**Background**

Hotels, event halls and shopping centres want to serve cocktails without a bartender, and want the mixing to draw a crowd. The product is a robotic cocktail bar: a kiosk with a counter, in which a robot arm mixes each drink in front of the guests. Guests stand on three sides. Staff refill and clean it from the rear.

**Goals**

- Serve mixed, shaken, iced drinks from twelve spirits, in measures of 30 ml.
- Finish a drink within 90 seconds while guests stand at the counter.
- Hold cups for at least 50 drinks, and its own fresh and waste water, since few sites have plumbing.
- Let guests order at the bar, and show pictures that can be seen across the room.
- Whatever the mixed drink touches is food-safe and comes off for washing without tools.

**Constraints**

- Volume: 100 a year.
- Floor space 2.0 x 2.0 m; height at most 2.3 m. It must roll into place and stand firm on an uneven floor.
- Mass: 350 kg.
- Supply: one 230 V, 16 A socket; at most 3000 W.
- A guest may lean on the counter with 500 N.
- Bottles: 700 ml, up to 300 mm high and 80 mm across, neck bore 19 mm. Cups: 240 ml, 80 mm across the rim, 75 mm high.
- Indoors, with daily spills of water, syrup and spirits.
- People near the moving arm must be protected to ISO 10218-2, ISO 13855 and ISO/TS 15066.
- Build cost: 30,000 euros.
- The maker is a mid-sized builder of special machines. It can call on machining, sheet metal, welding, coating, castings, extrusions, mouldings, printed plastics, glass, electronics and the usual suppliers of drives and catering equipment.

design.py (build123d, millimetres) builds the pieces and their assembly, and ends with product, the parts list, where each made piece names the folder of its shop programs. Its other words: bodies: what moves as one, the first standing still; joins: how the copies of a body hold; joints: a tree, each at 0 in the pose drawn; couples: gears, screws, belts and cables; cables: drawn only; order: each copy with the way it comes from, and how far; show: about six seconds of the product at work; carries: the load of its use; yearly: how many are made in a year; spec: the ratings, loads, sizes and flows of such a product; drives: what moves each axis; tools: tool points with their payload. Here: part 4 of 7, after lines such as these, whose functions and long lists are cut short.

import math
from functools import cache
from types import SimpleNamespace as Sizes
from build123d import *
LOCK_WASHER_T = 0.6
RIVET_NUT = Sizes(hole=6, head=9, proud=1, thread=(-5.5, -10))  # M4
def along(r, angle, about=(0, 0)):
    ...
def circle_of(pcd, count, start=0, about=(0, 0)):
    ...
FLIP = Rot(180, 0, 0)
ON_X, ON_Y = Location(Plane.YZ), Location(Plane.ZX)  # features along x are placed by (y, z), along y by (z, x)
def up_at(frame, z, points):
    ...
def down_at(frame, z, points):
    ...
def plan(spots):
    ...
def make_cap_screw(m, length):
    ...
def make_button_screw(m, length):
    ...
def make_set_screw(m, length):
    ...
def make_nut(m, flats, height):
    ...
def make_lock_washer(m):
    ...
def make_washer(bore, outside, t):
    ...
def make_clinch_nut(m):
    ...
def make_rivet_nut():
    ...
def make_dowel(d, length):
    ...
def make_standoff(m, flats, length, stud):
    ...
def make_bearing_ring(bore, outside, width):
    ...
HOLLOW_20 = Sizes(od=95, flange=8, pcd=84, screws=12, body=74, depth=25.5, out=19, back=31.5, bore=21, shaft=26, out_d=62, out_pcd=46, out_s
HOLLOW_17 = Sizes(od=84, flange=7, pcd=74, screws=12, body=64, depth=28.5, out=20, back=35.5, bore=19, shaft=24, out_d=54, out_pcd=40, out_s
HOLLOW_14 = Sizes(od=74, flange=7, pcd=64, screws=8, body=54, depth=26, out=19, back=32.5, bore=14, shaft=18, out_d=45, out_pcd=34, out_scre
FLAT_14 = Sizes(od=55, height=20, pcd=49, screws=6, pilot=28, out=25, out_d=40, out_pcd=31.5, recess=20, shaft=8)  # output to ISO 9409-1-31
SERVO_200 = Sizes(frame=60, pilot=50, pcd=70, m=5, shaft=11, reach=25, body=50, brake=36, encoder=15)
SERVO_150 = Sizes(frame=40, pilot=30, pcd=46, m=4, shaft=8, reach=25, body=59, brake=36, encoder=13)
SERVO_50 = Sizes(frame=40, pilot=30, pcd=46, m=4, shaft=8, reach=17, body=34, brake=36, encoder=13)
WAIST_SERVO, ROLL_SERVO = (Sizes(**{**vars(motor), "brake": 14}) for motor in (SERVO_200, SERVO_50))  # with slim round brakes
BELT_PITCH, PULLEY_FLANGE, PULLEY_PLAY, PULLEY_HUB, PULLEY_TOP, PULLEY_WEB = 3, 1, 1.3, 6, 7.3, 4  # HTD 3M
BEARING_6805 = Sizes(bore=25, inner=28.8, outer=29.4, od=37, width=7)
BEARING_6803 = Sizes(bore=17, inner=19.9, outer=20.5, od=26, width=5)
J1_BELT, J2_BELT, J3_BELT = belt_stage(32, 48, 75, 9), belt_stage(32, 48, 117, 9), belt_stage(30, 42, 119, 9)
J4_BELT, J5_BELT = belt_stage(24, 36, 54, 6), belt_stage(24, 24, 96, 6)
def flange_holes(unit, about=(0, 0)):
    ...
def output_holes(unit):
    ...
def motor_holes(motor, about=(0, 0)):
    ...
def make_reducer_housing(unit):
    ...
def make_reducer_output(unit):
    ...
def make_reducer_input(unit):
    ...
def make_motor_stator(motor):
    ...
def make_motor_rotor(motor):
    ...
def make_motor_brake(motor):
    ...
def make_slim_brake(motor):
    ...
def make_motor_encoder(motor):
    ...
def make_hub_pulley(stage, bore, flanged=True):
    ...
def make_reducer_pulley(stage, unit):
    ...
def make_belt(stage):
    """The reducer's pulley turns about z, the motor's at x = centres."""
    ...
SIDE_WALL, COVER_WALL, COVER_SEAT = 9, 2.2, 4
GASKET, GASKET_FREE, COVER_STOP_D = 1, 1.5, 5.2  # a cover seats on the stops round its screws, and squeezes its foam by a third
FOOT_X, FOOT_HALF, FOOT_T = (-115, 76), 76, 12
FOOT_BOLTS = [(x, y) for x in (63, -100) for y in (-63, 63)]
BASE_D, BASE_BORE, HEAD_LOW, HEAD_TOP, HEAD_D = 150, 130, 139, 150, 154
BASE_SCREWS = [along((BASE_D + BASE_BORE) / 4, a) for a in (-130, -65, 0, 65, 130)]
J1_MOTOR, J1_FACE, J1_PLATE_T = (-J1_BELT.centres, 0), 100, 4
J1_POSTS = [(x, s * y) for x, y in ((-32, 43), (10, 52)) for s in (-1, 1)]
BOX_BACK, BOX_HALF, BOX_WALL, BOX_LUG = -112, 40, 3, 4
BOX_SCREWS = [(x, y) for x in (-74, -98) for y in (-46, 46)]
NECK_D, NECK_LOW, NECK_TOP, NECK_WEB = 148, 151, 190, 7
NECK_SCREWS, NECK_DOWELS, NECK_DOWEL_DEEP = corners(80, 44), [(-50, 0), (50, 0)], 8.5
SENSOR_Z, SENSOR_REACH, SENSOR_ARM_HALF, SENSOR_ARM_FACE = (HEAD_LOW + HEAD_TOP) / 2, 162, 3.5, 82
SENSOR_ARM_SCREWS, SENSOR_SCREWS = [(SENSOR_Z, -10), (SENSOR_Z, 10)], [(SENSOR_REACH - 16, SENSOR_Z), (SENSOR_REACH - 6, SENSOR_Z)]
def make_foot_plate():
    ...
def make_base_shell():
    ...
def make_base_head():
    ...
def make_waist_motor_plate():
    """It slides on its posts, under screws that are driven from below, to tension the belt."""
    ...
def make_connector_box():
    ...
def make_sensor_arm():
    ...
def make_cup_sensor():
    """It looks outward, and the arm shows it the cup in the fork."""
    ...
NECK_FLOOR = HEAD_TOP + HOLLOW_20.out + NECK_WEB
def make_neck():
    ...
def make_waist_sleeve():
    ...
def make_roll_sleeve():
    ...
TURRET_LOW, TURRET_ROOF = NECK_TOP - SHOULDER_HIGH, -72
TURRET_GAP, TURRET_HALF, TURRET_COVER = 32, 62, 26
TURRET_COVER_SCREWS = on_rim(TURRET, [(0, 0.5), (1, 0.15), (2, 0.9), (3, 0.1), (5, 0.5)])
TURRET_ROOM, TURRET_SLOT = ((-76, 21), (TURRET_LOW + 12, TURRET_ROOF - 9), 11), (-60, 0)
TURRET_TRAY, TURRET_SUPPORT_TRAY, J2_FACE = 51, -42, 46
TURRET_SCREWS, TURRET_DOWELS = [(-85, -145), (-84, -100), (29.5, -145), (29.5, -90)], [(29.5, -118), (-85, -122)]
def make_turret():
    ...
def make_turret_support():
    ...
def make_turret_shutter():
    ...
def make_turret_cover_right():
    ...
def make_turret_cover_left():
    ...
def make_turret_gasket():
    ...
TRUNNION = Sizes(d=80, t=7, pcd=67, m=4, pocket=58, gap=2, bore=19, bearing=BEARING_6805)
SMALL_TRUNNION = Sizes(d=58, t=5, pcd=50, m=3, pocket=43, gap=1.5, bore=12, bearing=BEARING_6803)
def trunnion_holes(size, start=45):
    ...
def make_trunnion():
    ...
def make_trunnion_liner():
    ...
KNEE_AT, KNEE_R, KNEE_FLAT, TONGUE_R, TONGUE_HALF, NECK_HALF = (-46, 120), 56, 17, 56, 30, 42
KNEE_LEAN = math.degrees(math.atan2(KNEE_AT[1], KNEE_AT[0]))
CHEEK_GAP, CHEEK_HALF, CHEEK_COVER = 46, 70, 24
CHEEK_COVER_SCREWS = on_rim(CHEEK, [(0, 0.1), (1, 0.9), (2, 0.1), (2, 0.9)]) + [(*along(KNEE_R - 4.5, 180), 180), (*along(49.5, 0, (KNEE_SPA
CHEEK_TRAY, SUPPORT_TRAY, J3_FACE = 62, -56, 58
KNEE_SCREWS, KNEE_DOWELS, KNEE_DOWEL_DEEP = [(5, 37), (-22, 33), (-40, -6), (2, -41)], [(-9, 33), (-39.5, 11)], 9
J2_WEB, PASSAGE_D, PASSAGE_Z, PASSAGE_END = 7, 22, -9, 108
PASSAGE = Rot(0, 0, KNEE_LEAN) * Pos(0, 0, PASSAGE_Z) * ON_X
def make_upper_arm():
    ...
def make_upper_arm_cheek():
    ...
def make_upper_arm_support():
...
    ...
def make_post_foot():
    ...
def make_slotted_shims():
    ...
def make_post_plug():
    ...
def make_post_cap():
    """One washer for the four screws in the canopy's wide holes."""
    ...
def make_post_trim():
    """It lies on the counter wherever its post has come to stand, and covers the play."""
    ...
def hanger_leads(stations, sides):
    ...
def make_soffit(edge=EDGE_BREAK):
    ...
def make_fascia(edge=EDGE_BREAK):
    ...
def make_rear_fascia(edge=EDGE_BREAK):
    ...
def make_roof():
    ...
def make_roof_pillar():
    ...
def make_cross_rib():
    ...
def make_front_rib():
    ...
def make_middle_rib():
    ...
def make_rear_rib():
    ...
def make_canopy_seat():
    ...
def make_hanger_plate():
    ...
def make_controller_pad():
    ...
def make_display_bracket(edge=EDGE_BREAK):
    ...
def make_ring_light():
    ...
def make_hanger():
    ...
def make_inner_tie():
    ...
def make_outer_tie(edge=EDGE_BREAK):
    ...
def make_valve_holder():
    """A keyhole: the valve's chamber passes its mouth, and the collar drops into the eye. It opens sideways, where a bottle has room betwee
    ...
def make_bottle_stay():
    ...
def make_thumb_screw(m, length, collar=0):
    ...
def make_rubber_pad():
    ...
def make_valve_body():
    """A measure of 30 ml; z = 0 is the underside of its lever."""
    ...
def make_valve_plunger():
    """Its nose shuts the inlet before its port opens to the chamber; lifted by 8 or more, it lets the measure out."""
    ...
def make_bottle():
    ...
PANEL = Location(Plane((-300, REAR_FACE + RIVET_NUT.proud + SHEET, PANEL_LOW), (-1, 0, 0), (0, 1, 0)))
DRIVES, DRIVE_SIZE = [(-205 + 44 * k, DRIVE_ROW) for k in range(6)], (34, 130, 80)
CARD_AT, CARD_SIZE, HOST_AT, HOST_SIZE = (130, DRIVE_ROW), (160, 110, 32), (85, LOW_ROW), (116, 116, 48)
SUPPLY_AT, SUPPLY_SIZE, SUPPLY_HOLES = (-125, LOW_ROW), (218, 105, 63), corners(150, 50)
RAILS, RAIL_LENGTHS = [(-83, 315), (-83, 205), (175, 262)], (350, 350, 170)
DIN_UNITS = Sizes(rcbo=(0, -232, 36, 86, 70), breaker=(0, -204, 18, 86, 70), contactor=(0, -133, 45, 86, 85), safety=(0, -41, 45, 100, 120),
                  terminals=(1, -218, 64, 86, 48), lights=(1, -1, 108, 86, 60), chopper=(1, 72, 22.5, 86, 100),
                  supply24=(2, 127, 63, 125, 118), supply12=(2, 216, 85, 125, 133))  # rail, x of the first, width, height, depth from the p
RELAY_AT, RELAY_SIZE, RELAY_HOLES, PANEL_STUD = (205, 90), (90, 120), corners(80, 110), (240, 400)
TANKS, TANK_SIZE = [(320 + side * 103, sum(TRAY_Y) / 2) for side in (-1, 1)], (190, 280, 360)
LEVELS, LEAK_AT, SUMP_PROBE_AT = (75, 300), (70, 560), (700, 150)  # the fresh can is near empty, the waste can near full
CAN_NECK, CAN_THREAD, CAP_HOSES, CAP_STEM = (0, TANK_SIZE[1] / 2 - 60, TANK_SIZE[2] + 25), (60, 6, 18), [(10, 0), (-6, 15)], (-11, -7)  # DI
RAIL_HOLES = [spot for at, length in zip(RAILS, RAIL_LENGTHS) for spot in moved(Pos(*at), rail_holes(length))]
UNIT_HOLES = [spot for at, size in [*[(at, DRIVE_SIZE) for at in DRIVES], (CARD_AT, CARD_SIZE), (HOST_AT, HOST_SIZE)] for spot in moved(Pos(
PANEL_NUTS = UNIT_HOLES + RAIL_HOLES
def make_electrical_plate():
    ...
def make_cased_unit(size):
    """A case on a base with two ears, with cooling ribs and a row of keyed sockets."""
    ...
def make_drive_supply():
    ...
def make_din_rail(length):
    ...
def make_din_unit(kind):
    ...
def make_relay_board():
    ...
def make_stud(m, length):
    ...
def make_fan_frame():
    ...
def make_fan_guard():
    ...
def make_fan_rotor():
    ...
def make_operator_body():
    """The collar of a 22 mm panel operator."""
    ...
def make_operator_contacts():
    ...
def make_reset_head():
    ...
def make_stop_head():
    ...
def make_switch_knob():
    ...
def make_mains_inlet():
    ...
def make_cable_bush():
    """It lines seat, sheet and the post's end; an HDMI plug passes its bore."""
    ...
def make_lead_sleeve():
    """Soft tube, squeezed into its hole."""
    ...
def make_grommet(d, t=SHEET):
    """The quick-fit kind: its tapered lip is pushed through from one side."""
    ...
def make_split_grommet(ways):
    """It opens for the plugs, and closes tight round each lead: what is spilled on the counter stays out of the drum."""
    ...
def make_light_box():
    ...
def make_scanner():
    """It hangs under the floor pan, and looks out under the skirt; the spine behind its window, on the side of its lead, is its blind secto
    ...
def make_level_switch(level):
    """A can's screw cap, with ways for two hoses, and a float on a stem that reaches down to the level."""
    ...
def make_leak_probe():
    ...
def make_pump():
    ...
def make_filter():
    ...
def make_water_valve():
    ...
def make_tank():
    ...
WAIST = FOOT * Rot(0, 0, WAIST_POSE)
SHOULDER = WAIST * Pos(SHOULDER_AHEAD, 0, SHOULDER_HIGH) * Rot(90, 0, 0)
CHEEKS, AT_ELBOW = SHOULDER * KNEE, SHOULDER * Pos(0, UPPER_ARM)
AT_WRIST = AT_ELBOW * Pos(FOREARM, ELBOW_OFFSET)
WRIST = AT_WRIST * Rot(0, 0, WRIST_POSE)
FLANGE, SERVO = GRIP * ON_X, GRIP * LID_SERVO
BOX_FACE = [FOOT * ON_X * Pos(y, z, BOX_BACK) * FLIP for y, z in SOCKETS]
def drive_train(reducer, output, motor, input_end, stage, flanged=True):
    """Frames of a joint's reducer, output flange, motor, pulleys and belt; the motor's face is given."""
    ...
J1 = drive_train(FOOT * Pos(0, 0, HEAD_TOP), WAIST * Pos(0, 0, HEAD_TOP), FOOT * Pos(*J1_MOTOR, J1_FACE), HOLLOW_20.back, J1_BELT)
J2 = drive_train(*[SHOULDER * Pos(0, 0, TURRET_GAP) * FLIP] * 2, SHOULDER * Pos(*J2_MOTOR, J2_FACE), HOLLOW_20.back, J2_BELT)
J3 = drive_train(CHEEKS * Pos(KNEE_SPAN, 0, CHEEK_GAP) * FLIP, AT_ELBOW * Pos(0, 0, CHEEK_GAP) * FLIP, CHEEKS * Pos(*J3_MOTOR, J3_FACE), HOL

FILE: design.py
J4 = drive_train(*[AT_ELBOW * ROLL_AXIS * Pos(0, 0, J4_SEAT)] * 2, AT_ELBOW * ON_X * Pos(*J4_MOTOR, J4_FACE), HOLLOW_14.back, J4_BELT)
J5 = drive_train(AT_WRIST * Pos(0, 0, J5_SEAT) * FLIP, WRIST * Pos(0, 0, J5_SEAT) * FLIP, AT_WRIST * Pos(*J5_MOTOR, J5_SEAT), 2.5, J5_BELT, False)
J6 = Sizes(reducer=WRIST * ON_X * Pos(0, 0, J6_SEAT), output=FLANGE * Pos(0, 0, -FLAT_14.out), motor=WRIST * ON_X * Pos(0, 0, J6_FACE))
TRUNNIONS = [SHOULDER * Pos(0, 0, -TONGUE_HALF) * Rot(0, 0, KNEE_LEAN), AT_ELBOW * Pos(0, 0, -ELBOW_HALF)]
BEARINGS = [frame * Pos(0, 0, -TRUNNION.gap - BEARING_6805.width) for frame in TRUNNIONS]
WRIST_TRUNNION = WRIST * Pos(0, 0, -YOKE_HALF)
WRIST_BEARING = WRIST_TRUNNION * Pos(0, 0, -SMALL_TRUNNION.gap - BEARING_6803.width)


def set_screw_on(hub, bore):
    return hub * ON_X * Pos(0, PULLEY_HUB / 2, bore / 2 - 0.5 + 4)


def both_sides(frame, z, points):
    return up_at(frame, z, points) + down_at(frame, -z, points)


# ---- and the kiosk's
WORLD = Location()
LENGTHWAYS, CROSSWAYS = Rot(-90, 0, 0), Rot(0, 90, 0)  # a tube along y, along x
LOW_TUBES, HIGH_TUBES, RIBS = FRAME_LOW + PROFILE / 2, FRAME_HIGH + PROFILE / 2, ATTIC + RIB[1] / 2
CASTOR_FRAMES = [Pos(x, y) * Rot(0, 0, 90 * round(math.degrees(math.atan2(y, x)) / 90)) for x, y in CASTORS]
TOWER, ICE, TRAY = Pos(*TOWER_AT, COUNTER), Pos(*ICE_AT, PLATFORM), Pos(0, 0, PAN + SHEET)
TOWER_BACK = TOWER * ON_X * Pos(0, 0, -TOWER_SIZE[0] / 2)
LEVEL_SWITCHES, LEAK_PROBES = [TRAY * Pos(x, y, SKIN) * Pos(CAN_NECK) for x, y in TANKS], [TRAY * Pos(*LEAK_AT, SKIN), TRAY * Pos(*SUMP_PROBE_AT)]
ICE_EARTH, POST_FEET, POST_HEADS = ICE * Pos(*ICE_EARTH_AT, ICE_TERMINALS_TOP) * FLIP, up_at(WORLD, POST_LOW, POSTS), up_at(WORLD, ATTIC + SEAT_T, POSTS)
TABLET, LOCKS = STAND * ON_STAND, [door * Pos(LOCK_X, 0) for door in DOORS]
INLET, SWITCH, RESET, REAR_STOP = up_at(REAR, 0, [INLET_AT, SWITCH_AT, RESET_AT, STOP_AT])
STOPS = [REAR_STOP, COUNTER_STOP]
VALVES = [station * Pos(VALVE_OUT, 0, LEVER_Z) for station in STATIONS]
STAYS = [station * Pos(0, 0, BOTTLE_LOW + BOTTLE_H + RUBBER_PAD if k in LOADED else STAY_PARKED) for k, station in enumerate(STATIONS, 1)]
WHEELS = [castor * ON_Y * Pos(36, -55) for castor in CASTOR_FRAMES]
DINS, FAN_FRAMES = up_at(PANEL, 0, RAILS), up_at(WORLD, PAN + SHEET, FANS)
EARTHS = [PANEL * Pos(*PANEL_STUD), *down_at(WORLD, DECK - SHEET, DECK_STUDS), Pos(*PLATFORM_STUD, PLATFORM - SHEET) * FLIP, *[door * Pos(*DOOR_STUD, -SKIN) * FLIP for door in DOORS]]
EARTH_SHEETS = [SHEET] * 4 + [SKIN] * 2
TABS = round_the_well(TAB_AT, REAR_TABS)
TAP = Pos(*TAP_AT, COUNTER + 22) * Rot(0, 0, math.degrees(math.atan2(TAP_AIM[1] - TAP_AT[1], TAP_AIM[0] - TAP_AT[0])))
DRAIN = Pos(*BASIN_AT, COUNTER - BASIN_DEEP)
CANOPY_LEADS = [along(POST_LEAD, a, post) for post in POSTS for a in POST_STRIPS] + hanger_leads(STATIONS, LIT_SIDES) + [RING_WIRE]
TIES = [Rot(0, 0, a) * Pos(0, 0, TIE_Z) for a in (HANGER_AT[1], HANGER_AT[-2])]


def on_rail(kind, nth=0):
    rail, x, width, *_ = getattr(DIN_UNITS, kind)
    return PANEL * Pos(x + nth * (width + 1), RAILS[rail][1])


def within(frames, z, points, flip=WORLD):
    return [place * flip for frame in frames for place in up_at(frame, z, points)]


if __name__ == "__main__":
    assembly = Compound(children=[
        *[Pos(-CROSS_LENGTH / 2, y, z) * CROSSWAYS * make_cross_tube() for z in (LOW_TUBES, HIGH_TUBES) for y in CROSS_Y],  # Cross tube
        *[Pos(x, FRONT_FACE + PROFILE, z) * LENGTHWAYS * make_frame_rail() for z, xs in ((LOW_TUBES, (-CASTOR_X, -50, 50, CASTOR_X)), (HIGH_TUBES, (-80, 80))) for x in xs],  # Frame rail
        *[Pos(x, FRONT_FACE - RAIL_LENGTH, LOW_TUBES) * LENGTHWAYS * make_frame_rail() for x in (-CASTOR_X, CASTOR_X)],  # Front stub
        *[Pos(x, REAR_FACE, LOW_TUBES) * LENGTHWAYS * make_rear_stub() for x in (-CASTOR_X, CASTOR_X)],  # Rear stub
        *[place * make_castor_pad() for place in up_at(WORLD, CASTOR_H, CASTORS)],  # Castor pad
        Pos(0, 0, PAN) * make_floor_pan(),  # Floor pan-1
        *[place * make_upright() for place in up_at(WORLD, PAN + SHEET, UPRIGHTS)],  # Upright
        Pos(0, COLUMN_Y, PAN + SHEET) * make_column(),  # Column-1
        SPLASH * make_splash_wall(),  # Splash wall-1
        Pos(0, 0, PAN + SHEET) * make_sump_kerb(),  # Sump kerb-1
        *[place * make_post_seat() for place in up_at(WORLD, DECK - SHEET - SEAT_T, POSTS)],  # Post seat
        Pos(0, 0, DECK - SHEET) * make_deck(),  # Deck-1
        Pos(0, 0, DECK) * make_switch_hood(),  # Switch hood-1
        Pos(0, 0, DECK) * make_deck_kerb(),  # Deck kerb-1
        Pos(0, 0, DECK) * make_lead_cover(),  # Lead cover-1
        Pos(0, 0, GLASS_TOP - ARM_SEAT_T) * make_arm_seat(),  # Arm seat-1
        Pos(0, 0, SKIRT) * make_drum_skin(),  # Drum skin-1
        REAR * make_rear_wall(),  # Rear wall-1
        *[place * make_door() for place in DOORS],  # Door
        *[place * make_hinge_leaf(-1) for place in (LOW_HINGES[0], HIGH_HINGES[1])],  # Left hinge leaf
        *[place * make_hinge_knuckle(-1) for place in (LOW_HINGES[0], HIGH_HINGES[1])],  # Left hinge knuckle
        *[place * make_hinge_leaf(1) for place in (LOW_HINGES[1], HIGH_HINGES[0])],  # Right hinge leaf
        *[place * make_hinge_knuckle(1) for place in (LOW_HINGES[1], HIGH_HINGES[0])],  # Right hinge knuckle
        *[place * make_clinch_nut(3) for place in down_at(REAR, -SKIN, REAR_NUTS)],  # Rear wall nut
        *[place * make_button_screw(3, 6) for place in up_at(REAR, 3, HINGE_HOLES)],  # Hinge screw
        *[place * make_lock_barrel() for place in LOCKS],  # Lock barrel
        *[place * make_lock_plug() for place in LOCKS],  # Lock plug
        *[lock * Pos(0, 0, -SKIN - 3) * make_nut(19, 22, 3) for lock in LOCKS],  # Lock nut
        *[place * make_castor_body() for place in CASTOR_FRAMES],  # Castor body
        *[place * make_castor_wheel() for place in WHEELS],  # Castor wheel
        *[castor * Pos(6, 0) * make_castor_foot() for castor in CASTOR_FRAMES],  # Castor foot
        *[place * make_cap_screw(8, 12) for place in within(CASTOR_FRAMES, CASTOR_H - CASTOR_PLATE, SEAT_HOLES, FLIP)],  # Castor screw
        Pos(0, 0, SKIRT + 20) * make_strip_arc(DRUM_R - SKIN - STRIP_T, DRUM_R - SKIN, 130, 12),  # Skirt light-1
        Pos(0, 0, WAIST_LIGHT[0]) * make_strip_arc(DRUM_R, DRUM_R + STRIP_T, WAIST_LIGHT_ARC, WAIST_LIGHT[1] - WAIST_LIGHT[0]),  # Waist light-1

        PANEL * make_electrical_plate(),  # Electrical plate-1
        *[place * make_rivet_nut() for place in up_at(PANEL, -SHEET - RIVET_NUT.proud, PANEL_SCREWS)],  # Rivet nut
        *[place * make_button_screw(4, 16) for place in up_at(PANEL, 0, PANEL_SCREWS)],  # Plate screw
        *[place * make_clinch_nut(4) for place in down_at(PANEL, -SHEET, PANEL_NUTS)],  # Plate nut
        *[place * make_cased_unit(DRIVE_SIZE) for place in up_at(PANEL, 0, DRIVES[:5])],  # Servo drive
        PANEL * Pos(*DRIVES[5]) * make_cased_unit(DRIVE_SIZE),  # Stepper drive-1
        PANEL * Pos(*CARD_AT) * make_cased_unit(CARD_SIZE),  # Motion card-1
        PANEL * Pos(*HOST_AT) * make_cased_unit(HOST_SIZE),  # Host computer-1
        *[place * make_button_screw(4, 6) for place in up_at(PANEL, 2, UNIT_HOLES)],  # Unit screw
        PANEL * Pos(*SUPPLY_AT) * make_drive_supply(),  # Drive supply-1
        *[place * make_button_screw(4, 6) for place in down_at(PANEL * Pos(*SUPPLY_AT), -SHEET, SUPPLY_HOLES)],  # Supply screw
        *[place * make_din_rail(RAIL_LENGTHS[0]) for place in DINS[:2]],  # DIN rail
        DINS[2] * make_din_rail(RAIL_LENGTHS[2]),  # Supply rail-1
        *[place * make_button_screw(4, 6) for place in up_at(PANEL, 1, RAIL_HOLES)],  # Rail screw
        on_rail("rcbo") * make_din_unit("rcbo"),  # Residual current breaker-1
        *[on_rail("breaker", k) * make_din_unit("breaker") for k in range(3)],  # Branch breaker
        *[on_rail("contactor", k) * make_din_unit("contactor") for k in range(2)],  # Contactor
        on_rail("safety") * make_din_unit("safety"),  # Safety relay-1
        on_rail("monitor") * make_din_unit("monitor"),  # Motion monitor-1
        on_rail("supply24") * make_din_unit("supply24"),  # Control supply-1
        on_rail("supply12") * make_din_unit("supply12"),  # Light supply-1
        on_rail("chopper") * make_din_unit("chopper"),  # Brake chopper-1
        on_rail("earth") * make_din_unit("earth"),  # Earth terminals-1
        *[on_rail("terminals", k) * make_din_unit("terminals") for k in range(3)],  # Terminal row
        on_rail("lights") * make_din_unit("lights"),  # Drum light controller-1
        PANEL * Pos(*RELAY_AT, 8 - SHEET) * make_relay_board(),  # Relay board-1
        *[place * make_clinch_standoff(8) for place in up_at(PANEL * Pos(*RELAY_AT), -SHEET, RELAY_HOLES)],  # Relay standoff
        *[place * make_button_screw(3, 6) for place in up_at(PANEL * Pos(*RELAY_AT), 9.6 - SHEET, RELAY_HOLES)],  # Relay board screw
        *[earth * Pos(0, 0, -t) * make_stud(5, 16) for earth, t in zip(EARTHS, EARTH_SHEETS)],  # Earth stud
        *[place * make_lock_washer(5) for place in EARTHS],  # Earth washer
        *[earth * Pos(0, 0, LOCK_WASHER_T) * make_nut(5, 8, 4.7) for earth in EARTHS],  # Earth nut
        *[place * make_fan_frame() for place in FAN_FRAMES],  # Fan frame
        *[place * make_fan_rotor() for place in FAN_FRAMES],  # Fan rotor
        *[fan * Pos(0, 0, FAN_T) * make_fan_guard() for fan in FAN_FRAMES],  # Fan guard
        *[place * make_clinch_nut(4) for place in down_at(WORLD, PAN, FAN_SCREWS)],  # Fan nut
        *[place * make_button_screw(4, 35) for place in up_at(WORLD, PAN + SHEET + FAN_T + FAN_GUARD_T, FAN_SCREWS)],  # Fan screw
        *[place * make_scanner() for place in SCANNERS],  # Presence sensor
        *[place * make_clinch_nut(4) for place in up_at(WORLD, PAN + SHEET, SCANNER_SCREWS)],  # Scanner nut
        *[place * make_button_screw(4, 8) for place in within(SCANNERS, 3, SCANNER_EARS)],  # Scanner screw
        *[place * make_operator_body() for place in STOPS],  # Stop button body
        *[place * make_stop_head() for place in STOPS],  # Stop button head
        *[stop * Pos(0, 0, -t - 6) * make_nut(22, 27, 6) for stop, t in zip(STOPS, (SKIN, SHEET))],  # Stop button nut
        *[place * make_operator_contacts() for place in STOPS],  # Stop button contacts
        RESET * make_operator_body(),  # Reset button body-1
        RESET * make_reset_head(),  # Reset button head-1
        RESET * Pos(0, 0, -SKIN - 6) * make_nut(22, 27, 6),  # Reset button nut-1
        RESET * make_operator_contacts(),  # Reset button contacts-1
        SWITCH * make_operator_body(),  # Main switch body-1
        SWITCH * make_switch_knob(),  # Main switch knob-1
        SWITCH * Pos(0, 0, -SKIN - 6) * make_nut(22, 27, 6),  # Main switch nut-1
        SWITCH * make_operator_contacts(),  # Main switch contacts-1
        INLET * make_mains_inlet(),  # Mains inlet-1
        *[place * make_button_screw(3, 6) for place in up_at(INLET, 3, INLET_SCREWS)],  # Inlet screw
        Pos(*WATER_WAY, DECK) * make_grommet(DECK_WAY),  # Deck grommet-1
        *[place * make_split_grommet([(ARM_LEAD_D, (0, 0))]) for place in up_at(WORLD, GLASS_TOP, ARM_WAYS)],  # Arm lead grommet
        Pos(*ICE_HOSES, PLATFORM) * make_split_grommet(HOSE_WAYS),  # Hose grommet-1
        STAND * Pos(*STAND_WIRE) * make_split_grommet(SCREEN_WAYS),  # Screen grommet-1
        *[place * make_grommet(WIDE_WAY) for place in up_at(WORLD, PAN + SHEET, SCANNER_WIRES)],  # Wide grommet
        Pos(*ICE_WIRES, PLATFORM - SHEET) * FLIP * make_gland(ICE_GLAND_M, ICE_GLAND_WAYS),  # Ice maker gland-1
        Pos(*ICE_WIRES, PLATFORM) * make_nut(ICE_GLAND_M, 32, 6),  # Ice maker gland nut-1
        *[place * make_grommet(SMALL_WAY) for place in [SPLASH * Pos(*SPLASH_WAY), AT_ELBOW * ROLL_AXIS * Pos(0, 0, J4_FACE + J4_BRACKET_T)]],  # Small grommet
        *[place * make_grommet(LEAD_WAY) for place in [Pos(*SKIRT_LIGHT_HOLE, PAN + SHEET), *up_at(WORLD, COUNTER, COUNTER_WIRES), Pos(*WELL_WIRE, DECK)]],  # Lead grommet
        *[place * make_cable_bush() for place in [Pos(*POSTS[2], DECK - SHEET - SEAT_T), Pos(*POSTS[2], ATTIC + SEAT_T) * FLIP]],  # Cable bush

        SPLASH * Pos(*PUMP_AT) * make_pump(),  # Rinse pump-1
        SPLASH * Pos(*FILTER_AT) * make_filter(),  # Water filter-1
        SPLASH * Pos(*WATER_VALVE_AT) * make_water_valve(),  # Rinse valve-1
        *[place * make_button_screw(4, 8) for place in up_at(SPLASH, 4, PLUMBING_HOLES)],  # Plumbing screw
        *[place * make_clinch_nut(4) for place in down_at(SPLASH, -SHEET, PLUMBING_HOLES)],  # Plumbing nut
        TRAY * make_drip_tray(),  # Drip tray-1
        *[TRAY * ON_X * Pos(0, 0, x) * make_tray_end() for x in (TRAY_X[0], TRAY_X[1] - SKIN)],  # Tray end
        *[place * make_leak_probe() for place in LEAK_PROBES],  # Leak probe
        *[place * make_tank() for place in up_at(WORLD, PAN + SHEET + SKIN, TANKS)],  # Tank
        LEVEL_SWITCHES[0] * make_level_switch(LEVELS[0]),  # Fresh level switch-1
        LEVEL_SWITCHES[1] * make_level_switch(LEVELS[1]),  # Waste level switch-1

        Pos(0, 0, UNDER_COUNTER) * make_counter_top(),  # Counter top-1
        Pos(0, 0, RIM_LOW) * make_counter_rim(),  # Counter rim-1
        Pos(0, 0, DECK) * make_well_wall(),  # Well wall-1
        *[Rot(0, 0, side * (OPEN_AT - 0.07) - 90) * Rot(90, 0, 0) * make_counter_end() for side in (-1, 1)],  # Counter end
        Pos(0, 0, PLATFORM) * make_platform(),  # Platform-1
        *[place * make_counter_leg() for place in up_at(WORLD, DECK, LEGS)],  # Counter leg
        *[tab * Pos(0, 0, TAB_TOP - TAB_T) * make_glass_tab() for tab in TABS],  # Glass tab
        *[place * make_rubber_pad() for place in within(TABS, TAB_TOP, [FOOT_HOLE], FLIP)],  # Glass pad
        *[foot * Pos(0, 0, DECK) * make_counter_foot() for foot in COUNTER_FEET],  # Counter foot
        *[place * make_clinch_nut(6) for place in down_at(WORLD, DECK - SHEET, COUNTER_SCREWS)],  # Deck nut
        *[place * make_button_screw(6, 10) for place in up_at(WORLD, DECK + TAB_T, COUNTER_SCREWS)],  # Leg screw
        Pos(0, 0, DECK) * make_mirror(),  # Mirror-1

        Pos(0, 0, GLASS_TOP - GLASS_T) * make_pane(GLASS_T),  # Deck glass-1
        Pos(0, 0, WELL_LIGHT) * make_strip_arc(WELL_R - STRIP_T, WELL_R, 108, 12),  # Well light-1
        Pos(585, PLATFORM_Y, WELL_LIGHT + 5) * Rot(0, -90, 180) * make_strip(1170),  # Platform light-1
        *[place * make_pad_collar() for place in PADS],  # Pad collar
        *[place * make_button_screw(3, 8) for place in within(PADS, -SHEET, COLLAR_SCREWS, FLIP)],  # Collar screw
        *[pad * Pos(0, 0, PAD_GASKET) * make_serving_pad() for pad in PADS],  # Serving pad
        *[place * make_pad_gasket() for place in PADS],  # Pad gasket
        *[place * make_pad_sensor() for place in within(PADS, PAD_GASKET + PAD_H, [PAD_EYE])],  # Pad sensor
        *[pad * Pos(0, 0, 6 - SHEET) * make_pad_board() for pad in PADS],  # Pad board
        *[place * make_clinch_standoff(6) for place in within(PADS, -SHEET, PAD_BOARD_HOLES)],  # Pad standoff
        *[place * make_button_screw(3, 6) for place in within(PADS, 7.6 - SHEET, PAD_BOARD_HOLES)],  # Pad board screw
        *[pad * radius * Pos(0, 0, PAD_D / 2) * make_button_screw(3, 16) for pad in PADS for radius in PAD_SCREWS],  # Pad screw
        *[pad * Pos(0, PAD_R - CUP_R, PAD_GASKET + PAD_H) * make_cups() for pad in PADS],  # Cup
        TABLET * make_screen_case(TABLET_SIZE, 14, VESA_75, 4),  # Ordering screen case-1
        TABLET * make_screen_face(TABLET_SIZE, 14),  # Ordering screen face-1
        STAND * make_tablet_stand(),  # Tablet stand-1
        *[place * make_button_screw(4, 10) for place in down_at(TABLET, -TABLET_SIZE[2] - STAND_T, VESA_75)],  # Tablet screw
        Pos(0, 0, COUNTER) * make_guard(),  # Guard-1
        *[place * make_button_screw(6, 12) for place in up_at(STAND, STAND_T, STAND_SCREWS)],  # Stand screw
        *[place * make_clinch_nut(6) for place in down_at(STAND, -SHEET, STAND_SCREWS)],  # Stand nut
        *[place * make_button_screw(4, 8) for place in up_at(WORLD, COUNTER + GUARD_T, GUARD_SCREWS)],  # Guard screw
        *[place * make_clinch_nut(4) for place in down_at(WORLD, UNDER_COUNTER, GUARD_SCREWS)],  # Guard nut
        Pos(*BASIN_AT, COUNTER) * make_basin(),  # Basin-1
        DRAIN * Pos(0, 0, BASIN_T) * make_bulkhead(DRAIN_M, 2, 18, 28),  # Drain-1
        DRAIN * Pos(0, 0, -6) * make_nut(26, 32, 6),  # Drain nut-1
        Pos(*TAP_AT, COUNTER) * make_bulkhead(TAP_M, 22, TAP_D, 24),  # Tap fitting-1
        Pos(*TAP_AT, UNDER_COUNTER - 6) * make_nut(16, 22, 6),  # Tap nut-1
        TAP * make_tap(),  # Tap-1
        ICE * make_ice_maker(),  # Ice maker-1
        *[place * make_cap_screw(6, 12) for place in down_at(ICE, -SHEET, ICE_SCREWS)],  # Ice maker screw
        ICE_EARTH * make_lock_washer(4),  # Ice maker earth washer-1
        ICE_EARTH * Pos(0, 0, LOCK_WASHER_T) * make_button_screw(4, 8),  # Ice maker earth screw-1

        TOWER * make_tower_shell(),  # Tower shell-1
        *[place * make_tower_end() for place in [TOWER, TOWER * Pos(0, 0, TOWER_HIGH - TOWER_PLATE_T)]],  # Tower end
        TOWER * Pos(0, 0, SHELF - TOWER_PLATE_T) * make_tower_shelf(),  # Tower shelf-1
        TOWER * Pos(*TOWER_WIRE, SHELF) * make_grommet(LEAD_WAY, TOWER_PLATE_T),  # Shelf grommet-1
        TOWER_BACK * make_tower_door(),  # Tower door-1
        *[place * make_thumb_screw(3, 6) for place in down_at(TOWER_BACK, 0, TOWER_DOOR_SCREWS)],  # Tower door screw
        *[place * make_clinch_nut(3) for place in up_at(TOWER_BACK, 2 * SKIN, TOWER_DOOR_SCREWS)],  # Tower nut
        *[place * make_level_pane() for place in up_at(TOWER * ON_Y, SKIN - TOWER_SIZE[1] / 2, [(z, 0) for z, _, _ in TOWER_PANES[:2]])],  # Level pane
        TOWER * ON_Y * Pos(TOWER_PANES[2][0], 0, SKIN - TOWER_SIZE[1] / 2) * make_cup_pane(),  # Cup pane-1
        TOWER * Pos(0, 0, SHELF) * make_cup_dropper(),  # Cup dropper-1
        *[place * make_button_screw(4, 10) for place in up_at(TOWER, SHELF + 4, DROPPER_SCREWS)],  # Dropper screw
        TOWER * Pos(0, 0, SHELF + 20 - 72) * make_cups(480),  # Cup stack-1
        *[place * make_button_screw(4, 8) for place in down_at(TOWER, -SHEET, TOWER_SCREWS) + up_at(TOWER, TOWER_HIGH + SHEET, TOWER_SCREWS)],  # Tower screw

        *[foot * Pos(0, 0, SEAT_T) * make_post() for foot in POST_FEET],  # Post
        *[place * make_post_foot() for place in POST_FEET],  # Post foot
        *[place * make_post_plug() for place in up_at(WORLD, SOFFIT - SEAT_T, POSTS)],  # Post plug
        *[foot * Pos(x, y, -POST_SHIMS) * Rot(0, 0, 180 * (x > 0)) * make_slotted_shims() for foot in POST_FEET for x, y in POST_HOLES],  # Post shims
        *[place * make_washer(*POST_WASHER) for place in within(POST_FEET, SEAT_T, POST_HOLES)],  # Post foot washer
        *[place * make_cap_screw(8, 30) for place in within(POST_FEET, SEAT_T + POST_WASHER[2], POST_HOLES)],  # Post foot screw
        *[place * make_post_trim() for place in up_at(WORLD, COUNTER, POSTS)],  # Post trim
        *[place * make_post_cap() for place in POST_HEADS],  # Post cap
        *[place * make_cap_screw(8, 25) for place in within(POST_HEADS, POST_CAP_T, circle_of(POST_PCD, 4))],  # Post head screw
        *[Pos(x, y, COUNTER + 2) * Rot(0, 0, a + 90) * make_strip_arc(POST_D / 2, POST_D / 2 + STRIP_T, 12, SOFFIT - COUNTER - 4) for x, y in POSTS for a in POST_STRIPS],  # Post light
        Pos(0, 0, SOFFIT) * make_soffit(),  # Soffit-1
        Pos(0, 0, SOFFIT) * make_fascia(),  # Fascia-1
        Pos(0, CANOPY_BACK, SOFFIT) * Rot(90, 0, 0) * make_rear_fascia(),  # Rear fascia-1
        *[Pos(-CROSS_LENGTH / 2, y, RIBS) * CROSSWAYS * Rot(0, 0, 90) * make_cross_rib() for y in CROSS_Y],  # Cross rib
        Pos(0, FRONT_FACE - FRONT_RIB_LENGTH, RIBS) * LENGTHWAYS * make_front_rib(),  # Front rib-1
        Pos(0, FRONT_FACE + PROFILE, RIBS) * LENGTHWAYS * make_middle_rib(),  # Middle rib-1
        *[Pos(x, REAR_FACE, RIBS) * LENGTHWAYS * make_rear_rib() for x in (-REAR_RIB_X, REAR_RIB_X)],  # Rear rib
        *[place * make_canopy_seat() for place in up_at(WORLD, ATTIC, POSTS)],  # Canopy seat
        *[place * make_hanger_plate() for place in [Pos(0, 0, ATTIC + HANGER_PLATE_T) * Rot(0, 180, 0), Pos(0, 0, ATTIC)]],  # Hanger plate
        Pos(0, 0, ATTIC) * make_controller_pad(),  # Controller pad-1
        *[Pos(x, y, ROOF) * FLIP * make_roof_pillar() for x, y in ROOF_PILLARS],  # Roof pillar
        Pos(0, 0, ROOF) * make_roof(),  # Roof-1
        *[place * make_button_screw(5, 12) for place in up_at(WORLD, ROOF + SKIN, ROOF_PILLARS[2:])],  # Roof screw
        Pos(*DISPLAY_WIRE, ROOF + SKIN) * make_grommet(DECK_WAY, SKIN),  # Roof grommet-1
        Pos(0, 0, SOFFIT) * make_ring_light(),  # Ring light-1
        *[place * make_lead_sleeve() for place in up_at(WORLD, SOFFIT, CANOPY_LEADS) + [WAIST_LEAD * Pos(0, 0, DRUM_R - SLEEVE_LENGTH - 0.1)]],  # Lead sleeve
        Pos(*LIGHT_BOX_AT, ATTIC + SEAT_T) * make_light_box(),  # Light controller-1
        *[place * make_button_screw(4, 8) for place in up_at(Pos(*LIGHT_BOX_AT), ATTIC + SEAT_T + 2, LIGHT_BOX_HOLES)],  # Light controller screw
        DISPLAY * make_screen_case(DISPLAY_SIZE, 14, VESA_BAR, 4, 0),  # Display case-1
        DISPLAY * make_screen_face(DISPLAY_SIZE, 14),  # Display face-1
        Pos(0, 0, ROOF + SKIN) * make_display_bracket(),  # Display bracket-1
        *[place * make_button_screw(4, 10) for place in down_at(DISPLAY, -DISPLAY_SIZE[2] - BRACKET_T, VESA_BAR)],  # Display screw
        *[place * make_button_screw(5, 16) for place in up_at(WORLD, ROOF + SKIN + BRACKET_T, BRACKET_SCREWS)],  # Bracket screw

        *[station * Pos(0, 0, HANGER_LOW) * make_hanger() for station in STATIONS],  # Hanger
        *[station * Pos(0, 0, ATTIC + HANGER_PLATE_T) * make_cap_screw(8, 25) for station in STATIONS],  # Hanger screw
        *[station * Rot(0, 0, 90 - 90 * side) * Pos(0, HANGER[1] / 2, HANGER_LOW + 2) * make_strip(SOFFIT - HANGER_LOW - 4) for station, side in zip(STATIONS, LIT_SIDES)],  # Hanger light
        *[place * make_inner_tie() for place in TIES],  # Inner tie
        *[place * make_outer_tie() for place in TIES],  # Outer tie
        *[station * ON_X * Pos(0, TIE_Z, -HANGER[0] / 2 - TIE[0]) * FLIP * make_button_screw(4, 12) for station in STATIONS],  # Tie screw
        *[station * Pos(0, 0, HOLDER_Z) * make_valve_holder() for station in STATIONS],  # Valve holder
        *[station * ON_X * Pos(0, HOLDER_Z, -HANGER[0] / 2) * FLIP * make_button_screw(5, 35) for station in STATIONS],  # Holder screw
        *[place * make_valve_body() for place in VALVES],  # Valve body
        *[place * make_valve_plunger() for place in VALVES],  # Valve plunger
        *[STATIONS[k - 1] * Pos(VALVE_OUT, 0, BOTTLE_LOW) * make_bottle() for k in LOADED],  # Bottle
        *[place * make_bottle_stay() for place in STAYS],  # Bottle stay
        *[stay * Pos(VALVE_OUT, 0) * make_rubber_pad() for stay in STAYS],  # Stay pad
        *[stay * ON_X * Pos(0, SEAT_T / 2, -HANGER[0] / 2 - 12) * FLIP * make_thumb_screw(4, 12) for stay in STAYS],  # Stay screw

        FOOT * make_foot_plate(),  # Foot plate-1
        FOOT * make_base_shell(),  # Base shell-1
        FOOT * make_base_head(),  # Base head-1
        *[place * make_cap_screw(8, 25) for place in up_at(FOOT, FOOT_T, FOOT_BOLTS)],  # Foot bolt
        *[place * make_cap_screw(5, 16) for place in down_at(FOOT, 6, BASE_SCREWS)],  # Shell screw
        *[place * make_cap_screw(4, 16) for place in up_at(FOOT, HEAD_TOP - 4.5, BASE_SCREWS)],  # Head screw
        FOOT * Pos(0, 0, J1_FACE) * make_waist_motor_plate(),  # Waist motor plate-1
        *[place * make_standoff(5, 8, HEAD_LOW - J1_FACE - J1_PLATE_T, 8) for place in down_at(FOOT, HEAD_LOW, J1_POSTS)],  # Motor post
        *[place * make_cap_screw(5, 12) for place in down_at(FOOT, J1_FACE, J1_POSTS)],  # Motor post screw
        J1.motor * make_motor_stator(WAIST_SERVO),  # J1 stator-1
        J1.motor * make_motor_rotor(WAIST_SERVO),  # J1 rotor-1
        J1.motor * make_slim_brake(WAIST_SERVO),  # J1 brake-1
        J1.motor * make_motor_encoder(WAIST_SERVO),  # J1 encoder-1
        *[place * make_cap_screw(5, 10) for place in up_at(J1.motor, J1_PLATE_T, motor_holes(SERVO_200))],  # J1 motor screw
        J1.reducer * make_reducer_housing(HOLLOW_20),  # J1 reducer housing-1
        J1.output * make_reducer_output(HOLLOW_20),  # J1 reducer output-1
        J1.reducer * make_reducer_input(HOLLOW_20),  # J1 wave generator-1
        *[place * make_cap_screw(3, 16) for place in up_at(J1.reducer, HOLLOW_20.flange, flange_holes(HOLLOW_20))],  # J1 flange screw
        *[place * make_cap_screw(4, 14) for place in up_at(J1.output, HOLLOW_20.out + NECK_WEB, output_holes(HOLLOW_20))],  # J1 output screw
        J1.wheel * make_reducer_pulley(J1_BELT, HOLLOW_20),  # J1 wheel-1
        *[place * make_cap_screw(3, 8) for place in up_at(J1.wheel, PULLEY_WEB, circle_of(HOLLOW_20.in_pcd, 3))],  # J1 wheel screw
        J1.hub * make_hub_pulley(J1_BELT, SERVO_200.shaft),  # J1 pulley-1
        set_screw_on(J1.hub, SERVO_200.shaft) * make_set_screw(3, 4),  # J1 pulley screw-1
        J1.belt * make_belt(J1_BELT),  # J1 belt-1
        FOOT * make_connector_box(),  # Connector box-1
        *[place * make_cap_screw(4, 12) for place in up_at(FOOT, FOOT_T + BOX_LUG, BOX_SCREWS)],  # Box screw
        *[place * make_round_socket() for place in BOX_FACE],  # Arm socket
        *[face * Pos(0, 0, -BOX_WALL - 4) * make_nut(24, 29, 4) for face in BOX_FACE],  # Arm socket nut
        *[place * make_round_plug() for place in BOX_FACE],  # Arm plug
        FOOT * make_sensor_arm(),  # Sensor arm-1
        *[place * make_cap_screw(3, 12) for place in up_at(FOOT * ON_Y, SENSOR_ARM_FACE, SENSOR_ARM_SCREWS)],  # Sensor arm screw
        FOOT * make_cup_sensor(),  # Cup sensor-1
        *[place * make_cap_screw(3, 12) for place in down_at(FOOT * ON_X, -SENSOR_ARM_HALF, SENSOR_SCREWS)],  # Sensor screw

        WAIST * make_neck(),  # Neck-1
        SHOULDER * make_turret(),  # Turret-1
        SHOULDER * make_turret_support(),  # Turret support-1
        *[place * make_cap_screw(6, 20) for place in down_at(WAIST, NECK_TOP - 10, NECK_SCREWS)],  # Neck screw
        *[place * make_dowel(5, 16) for place in up_at(WAIST, NECK_TOP - 8, NECK_DOWELS)],  # Neck dowel
        WAIST * Pos(0, 0, NECK_FLOOR) * make_waist_sleeve(),  # Waist sleeve-1
        SHOULDER * Pos(sum(TURRET_SLOT) / 2, TURRET_ROOF) * make_turret_shutter(),  # Turret shutter-1
        *[place * make_cap_screw(5, 20) for place in down_at(SHOULDER, TURRET_SUPPORT_TRAY, TURRET_SCREWS)],  # Turret screw
        *[place * make_dowel(5, 16) for place in up_at(SHOULDER, -TURRET_GAP - 8, TURRET_DOWELS)],  # Turret dowel
        *[SHOULDER * Pos(0, 0, z) * make_turret_gasket() for z in (TURRET_HALF, -TURRET_HALF - GASKET_FREE)],  # Turret gasket
        SHOULDER * make_turret_cover_right(),  # Turret cover right-1
        SHOULDER * make_turret_cover_left(),  # Turret cover left-1
        *[place * make_cap_screw(3, 10) for place in both_sides(SHOULDER, TURRET_HALF + GASKET + COVER_SEAT, plan(TURRET_COVER_SCREWS))],  # Turret cover screw
        J2.motor * make_motor_stator(SERVO_200),  # J2 stator-1
        J2.motor * make_motor_rotor(SERVO_200),  # J2 rotor-1
        J2.motor * make_motor_brake(SERVO_200),  # J2 brake-1
        J2.motor * make_motor_encoder(SERVO_200),  # J2 encoder-1
        *[place * make_cap_screw(5, 12) for place in up_at(J2.motor, TURRET_TRAY - J2_FACE, motor_holes(SERVO_200))],  # J2 motor screw
        J2.reducer * make_reducer_housing(HOLLOW_20),  # J2 reducer housing-1
        J2.output * make_reducer_output(HOLLOW_20),  # J2 reducer output-1
        J2.reducer * make_reducer_input(HOLLOW_20),  # J2 wave generator-1
        *[place * make_cap_screw(3, 16) for place in up_at(J2.reducer, HOLLOW_20.flange, flange_holes(HOLLOW_20))],  # J2 flange screw
        *[place * make_cap_screw(4, 14) for place in up_at(J2.output, HOLLOW_20.out + J2_WEB, output_holes(HOLLOW_20))],  # J2 output screw
        J2.wheel * make_reducer_pulley(J2_BELT, HOLLOW_20),  # J2 wheel-1
        *[place * make_cap_screw(3, 8) for place in up_at(J2.wheel, PULLEY_WEB, circle_of(HOLLOW_20.in_pcd, 3))],  # J2 wheel screw
        J2.hub * make_hub_pulley(J2_BELT, SERVO_200.shaft),  # J2 pulley-1
        set_screw_on(J2.hub, SERVO_200.shaft) * make_set_screw(3, 4),  # J2 pulley screw-1
        J2.belt * make_belt(J2_BELT),  # J2 belt-1
        *[place * make_trunnion() for place in TRUNNIONS],  # Trunnion
        *[place * make_trunnion_liner() for place in TRUNNIONS],  # Trunnion liner
        *[place * make_cap_screw(4, 10) for place in within(TRUNNIONS, TRUNNION.m, trunnion_holes(TRUNNION), FLIP)],  # Trunnion screw
        *[place * make_bearing_ring(BEARING_6805.bore, BEARING_6805.inner, BEARING_6805.width) for place in BEARINGS],  # Bearing inner ring
        *[place * make_bearing_ring(BEARING_6805.outer, BEARING_6805.od, BEARING_6805.width) for place in BEARINGS],  # Bearing outer ring

        SHOULDER * make_upper_arm(),  # Upper arm-1
        CHEEKS * make_upper_arm_cheek(),  # Upper arm cheek-1
        CHEEKS * make_upper_arm_support(),  # Upper arm support-1
        SHOULDER * PASSAGE * Pos(0, 0, 1.2 - TONGUE_R) * make_core_plug(),  # Core plug-1
        *[place * make_cap_screw(5, 40) for place in up_at(CHEEKS, CHEEK_TRAY, KNEE_SCREWS)],  # Cheek screw
        *[place * make_cap_screw(5, 35) for place in down_at(CHEEKS, SUPPORT_TRAY, KNEE_SCREWS)],  # Support screw
        *[place * make_dowel(5, 16) for place in up_at(CHEEKS, TONGUE_HALF - 8, KNEE_DOWELS)],  # Knee dowel
        *[CHEEKS * Pos(0, 0, z) * make_upper_arm_gasket() for z in (CHEEK_HALF, -CHEEK_HALF - GASKET_FREE)],  # Upper arm gasket
        CHEEKS * make_upper_arm_cover_right(),  # Upper arm cover right-1
        CHEEKS * make_upper_arm_cover_left(),  # Upper arm cover left-1
        *[place * make_cap_screw(3, 10) for place in both_sides(CHEEKS, CHEEK_HALF + GASKET + COVER_SEAT, plan(CHEEK_COVER_SCREWS))],  # Upper arm cover screw
        J3.motor * make_motor_stator(SERVO_150),  # J3 stator-1
        J3.motor * make_motor_rotor(SERVO_150),  # J3 rotor-1
        J3.motor * make_motor_brake(SERVO_150),  # J3 brake-1
        J3.motor * make_motor_encoder(SERVO_150),  # J3 encoder-1
        *[place * make_cap_screw(4, 10) for place in up_at(J3.motor, CHEEK_TRAY - J3_FACE, motor_holes(SERVO_150))],  # J3 motor screw
        J3.reducer * make_reducer_housing(HOLLOW_17),  # J3 reducer housing-1
        J3.output * make_reducer_output(HOLLOW_17),  # J3 reducer output-1
        J3.reducer * make_reducer_input(HOLLOW_17),  # J3 wave generator-1
        *[place * make_cap_screw(3, 16) for place in up_at(J3.reducer, HOLLOW_17.flange, flange_holes(HOLLOW_17))],  # J3 flange screw
        *[place * make_cap_screw(3, 10) for place in up_at(J3.output, HOLLOW_17.out + J3_WEB, output_holes(HOLLOW_17))],  # J3 output screw
        J3.wheel * make_reducer_pulley(J3_BELT, HOLLOW_17),  # J3 wheel-1
        *[place * make_cap_screw(3, 8) for place in up_at(J3.wheel, PULLEY_WEB, circle_of(HOLLOW_17.in_pcd, 3))],  # J3 wheel screw
        J3.hub * make_hub_pulley(J3_BELT, SERVO_150.shaft),  # J3 pulley-1
        set_screw_on(J3.hub, SERVO_150.shaft) * make_set_screw(3, 4),  # J3 pulley screw-1
        J3.belt * make_belt(J3_BELT),  # J3 belt-1

        AT_ELBOW * make_elbow(),  # Elbow-1
        AT_ELBOW * make_elbow_cap(),  # Elbow cap-1
        AT_ELBOW * ON_Y * Pos(*CAP_REAR, ELBOW_TOP - 4) * make_cap_screw(3, 20),  # Cap screw-1
        AT_ELBOW * ON_Y * Pos(*CAP_NOSE, ELBOW_TOP - 3) * make_cap_screw(3, 6),  # Cap nose screw-1
        AT_ELBOW * ON_Y * Pos(0, 0, CAP_LOW) * make_cap_bridge(),  # Cap bridge-1
        *[place * make_cap_screw(3, 10) for place in up_at(AT_ELBOW * ON_Y, CAP_LOW + BRIDGE_T, BRIDGE_SCREWS)],  # Bridge screw
        *[place * make_shim_pack() for place in up_at(AT_ELBOW * ON_Y, CAP_LOW, J4_BRACKET_SCREWS)],  # Shim pack
        AT_ELBOW * make_roll_motor_bracket(),  # Roll motor bracket-1
        *[place * make_cap_screw(4, 10) for place in up_at(AT_ELBOW * ON_Y, J4_BRACKET_TOP, J4_BRACKET_SCREWS)],  # Roll bracket screw
        J4.motor * make_motor_stator(ROLL_SERVO),  # J4 stator-1
        J4.motor * make_motor_rotor(ROLL_SERVO),  # J4 rotor-1
        J4.motor * make_slim_brake(ROLL_SERVO),  # J4 brake-1
        J4.motor * make_motor_encoder(ROLL_SERVO),  # J4 encoder-1
        *[place * make_cap_screw(4, 8) for place in up_at(J4.motor, J4_BRACKET_T, motor_holes(SERVO_50))],  # J4 motor screw
        J4.reducer * make_reducer_housing(HOLLOW_14),  # J4 reducer housing-1
        J4.output * make_reducer_output(HOLLOW_14),  # J4 reducer output-1
        J4.reducer * make_reducer_input(HOLLOW_14),  # J4 wave generator-1
        *[place * make_cap_screw(3, 16) for place in up_at(J4.reducer, HOLLOW_14.flange, flange_holes(HOLLOW_14))],  # J4 flange screw
        *[place * make_cap_screw(3, 25) for place in up_at(J4.output, HOLLOW_14.out + FORE_ROOM[0][0] - HUB_START, output_holes(HOLLOW_14))],  # J4 output screw
        J4.wheel * make_reducer_pulley(J4_BELT, HOLLOW_14),  # J4 wheel-1
        *[place * make_cap_screw(3, 8) for place in up_at(J4.wheel, PULLEY_WEB, circle_of(HOLLOW_14.in_pcd, 3))],  # J4 wheel screw
        J4.hub * make_hub_pulley(J4_BELT, SERVO_50.shaft),  # J4 pulley-1
        set_screw_on(J4.hub, SERVO_50.shaft) * make_set_screw(3, 4),  # J4 pulley screw-1
        J4.belt * make_belt(J4_BELT),  # J4 belt-1

        AT_WRIST * ON_X * make_roll_hub(),  # Roll hub-1
        AT_WRIST * ON_X * Pos(0, 0, FORE_ROOM[0][0]) * make_roll_sleeve(),  # Roll sleeve-1
        AT_WRIST * make_forearm(),  # Forearm-1
        AT_WRIST * make_forearm_support(),  # Forearm support-1
        AT_WRIST * Pos(FORE_FRONT, 0) * Rot(0, 0, -90) * make_forearm_shutter(),  # Forearm shutter-1
        *[place * make_cap_screw(3, 16) for place in down_at(AT_WRIST, 3.5 - FORE_HALF, FORE_SCREWS)],  # Forearm screw
        *[place * make_dowel(3, 10) for place in up_at(AT_WRIST, -FORE_GAP - 5, FORE_DOWELS)],  # Forearm dowel
        AT_WRIST * ON_Y * Pos(0, 0, BLOCK_SEAT) * make_cable_block(),  # Cable block-1
        *[place * make_cap_screw(3, 16) for place in up_at(AT_WRIST * ON_Y, BLOCK_SEAT + BLOCK_T - 4, BLOCK_SCREWS)],  # Block screw
        AT_WRIST * ON_Y * Pos(0, GLAND_X, BLOCK_SEAT + BLOCK_T) * make_gland(GLAND_M),  # Tool cable gland-1

        *[AT_WRIST * Pos(0, 0, z) * make_forearm_gasket() for z in (FORE_HALF, -FORE_HALF - GASKET_FREE)],  # Forearm gasket
        AT_WRIST * make_forearm_cover_right(),  # Forearm cover right-1
        AT_WRIST * make_forearm_cover_left(),  # Forearm cover left-1
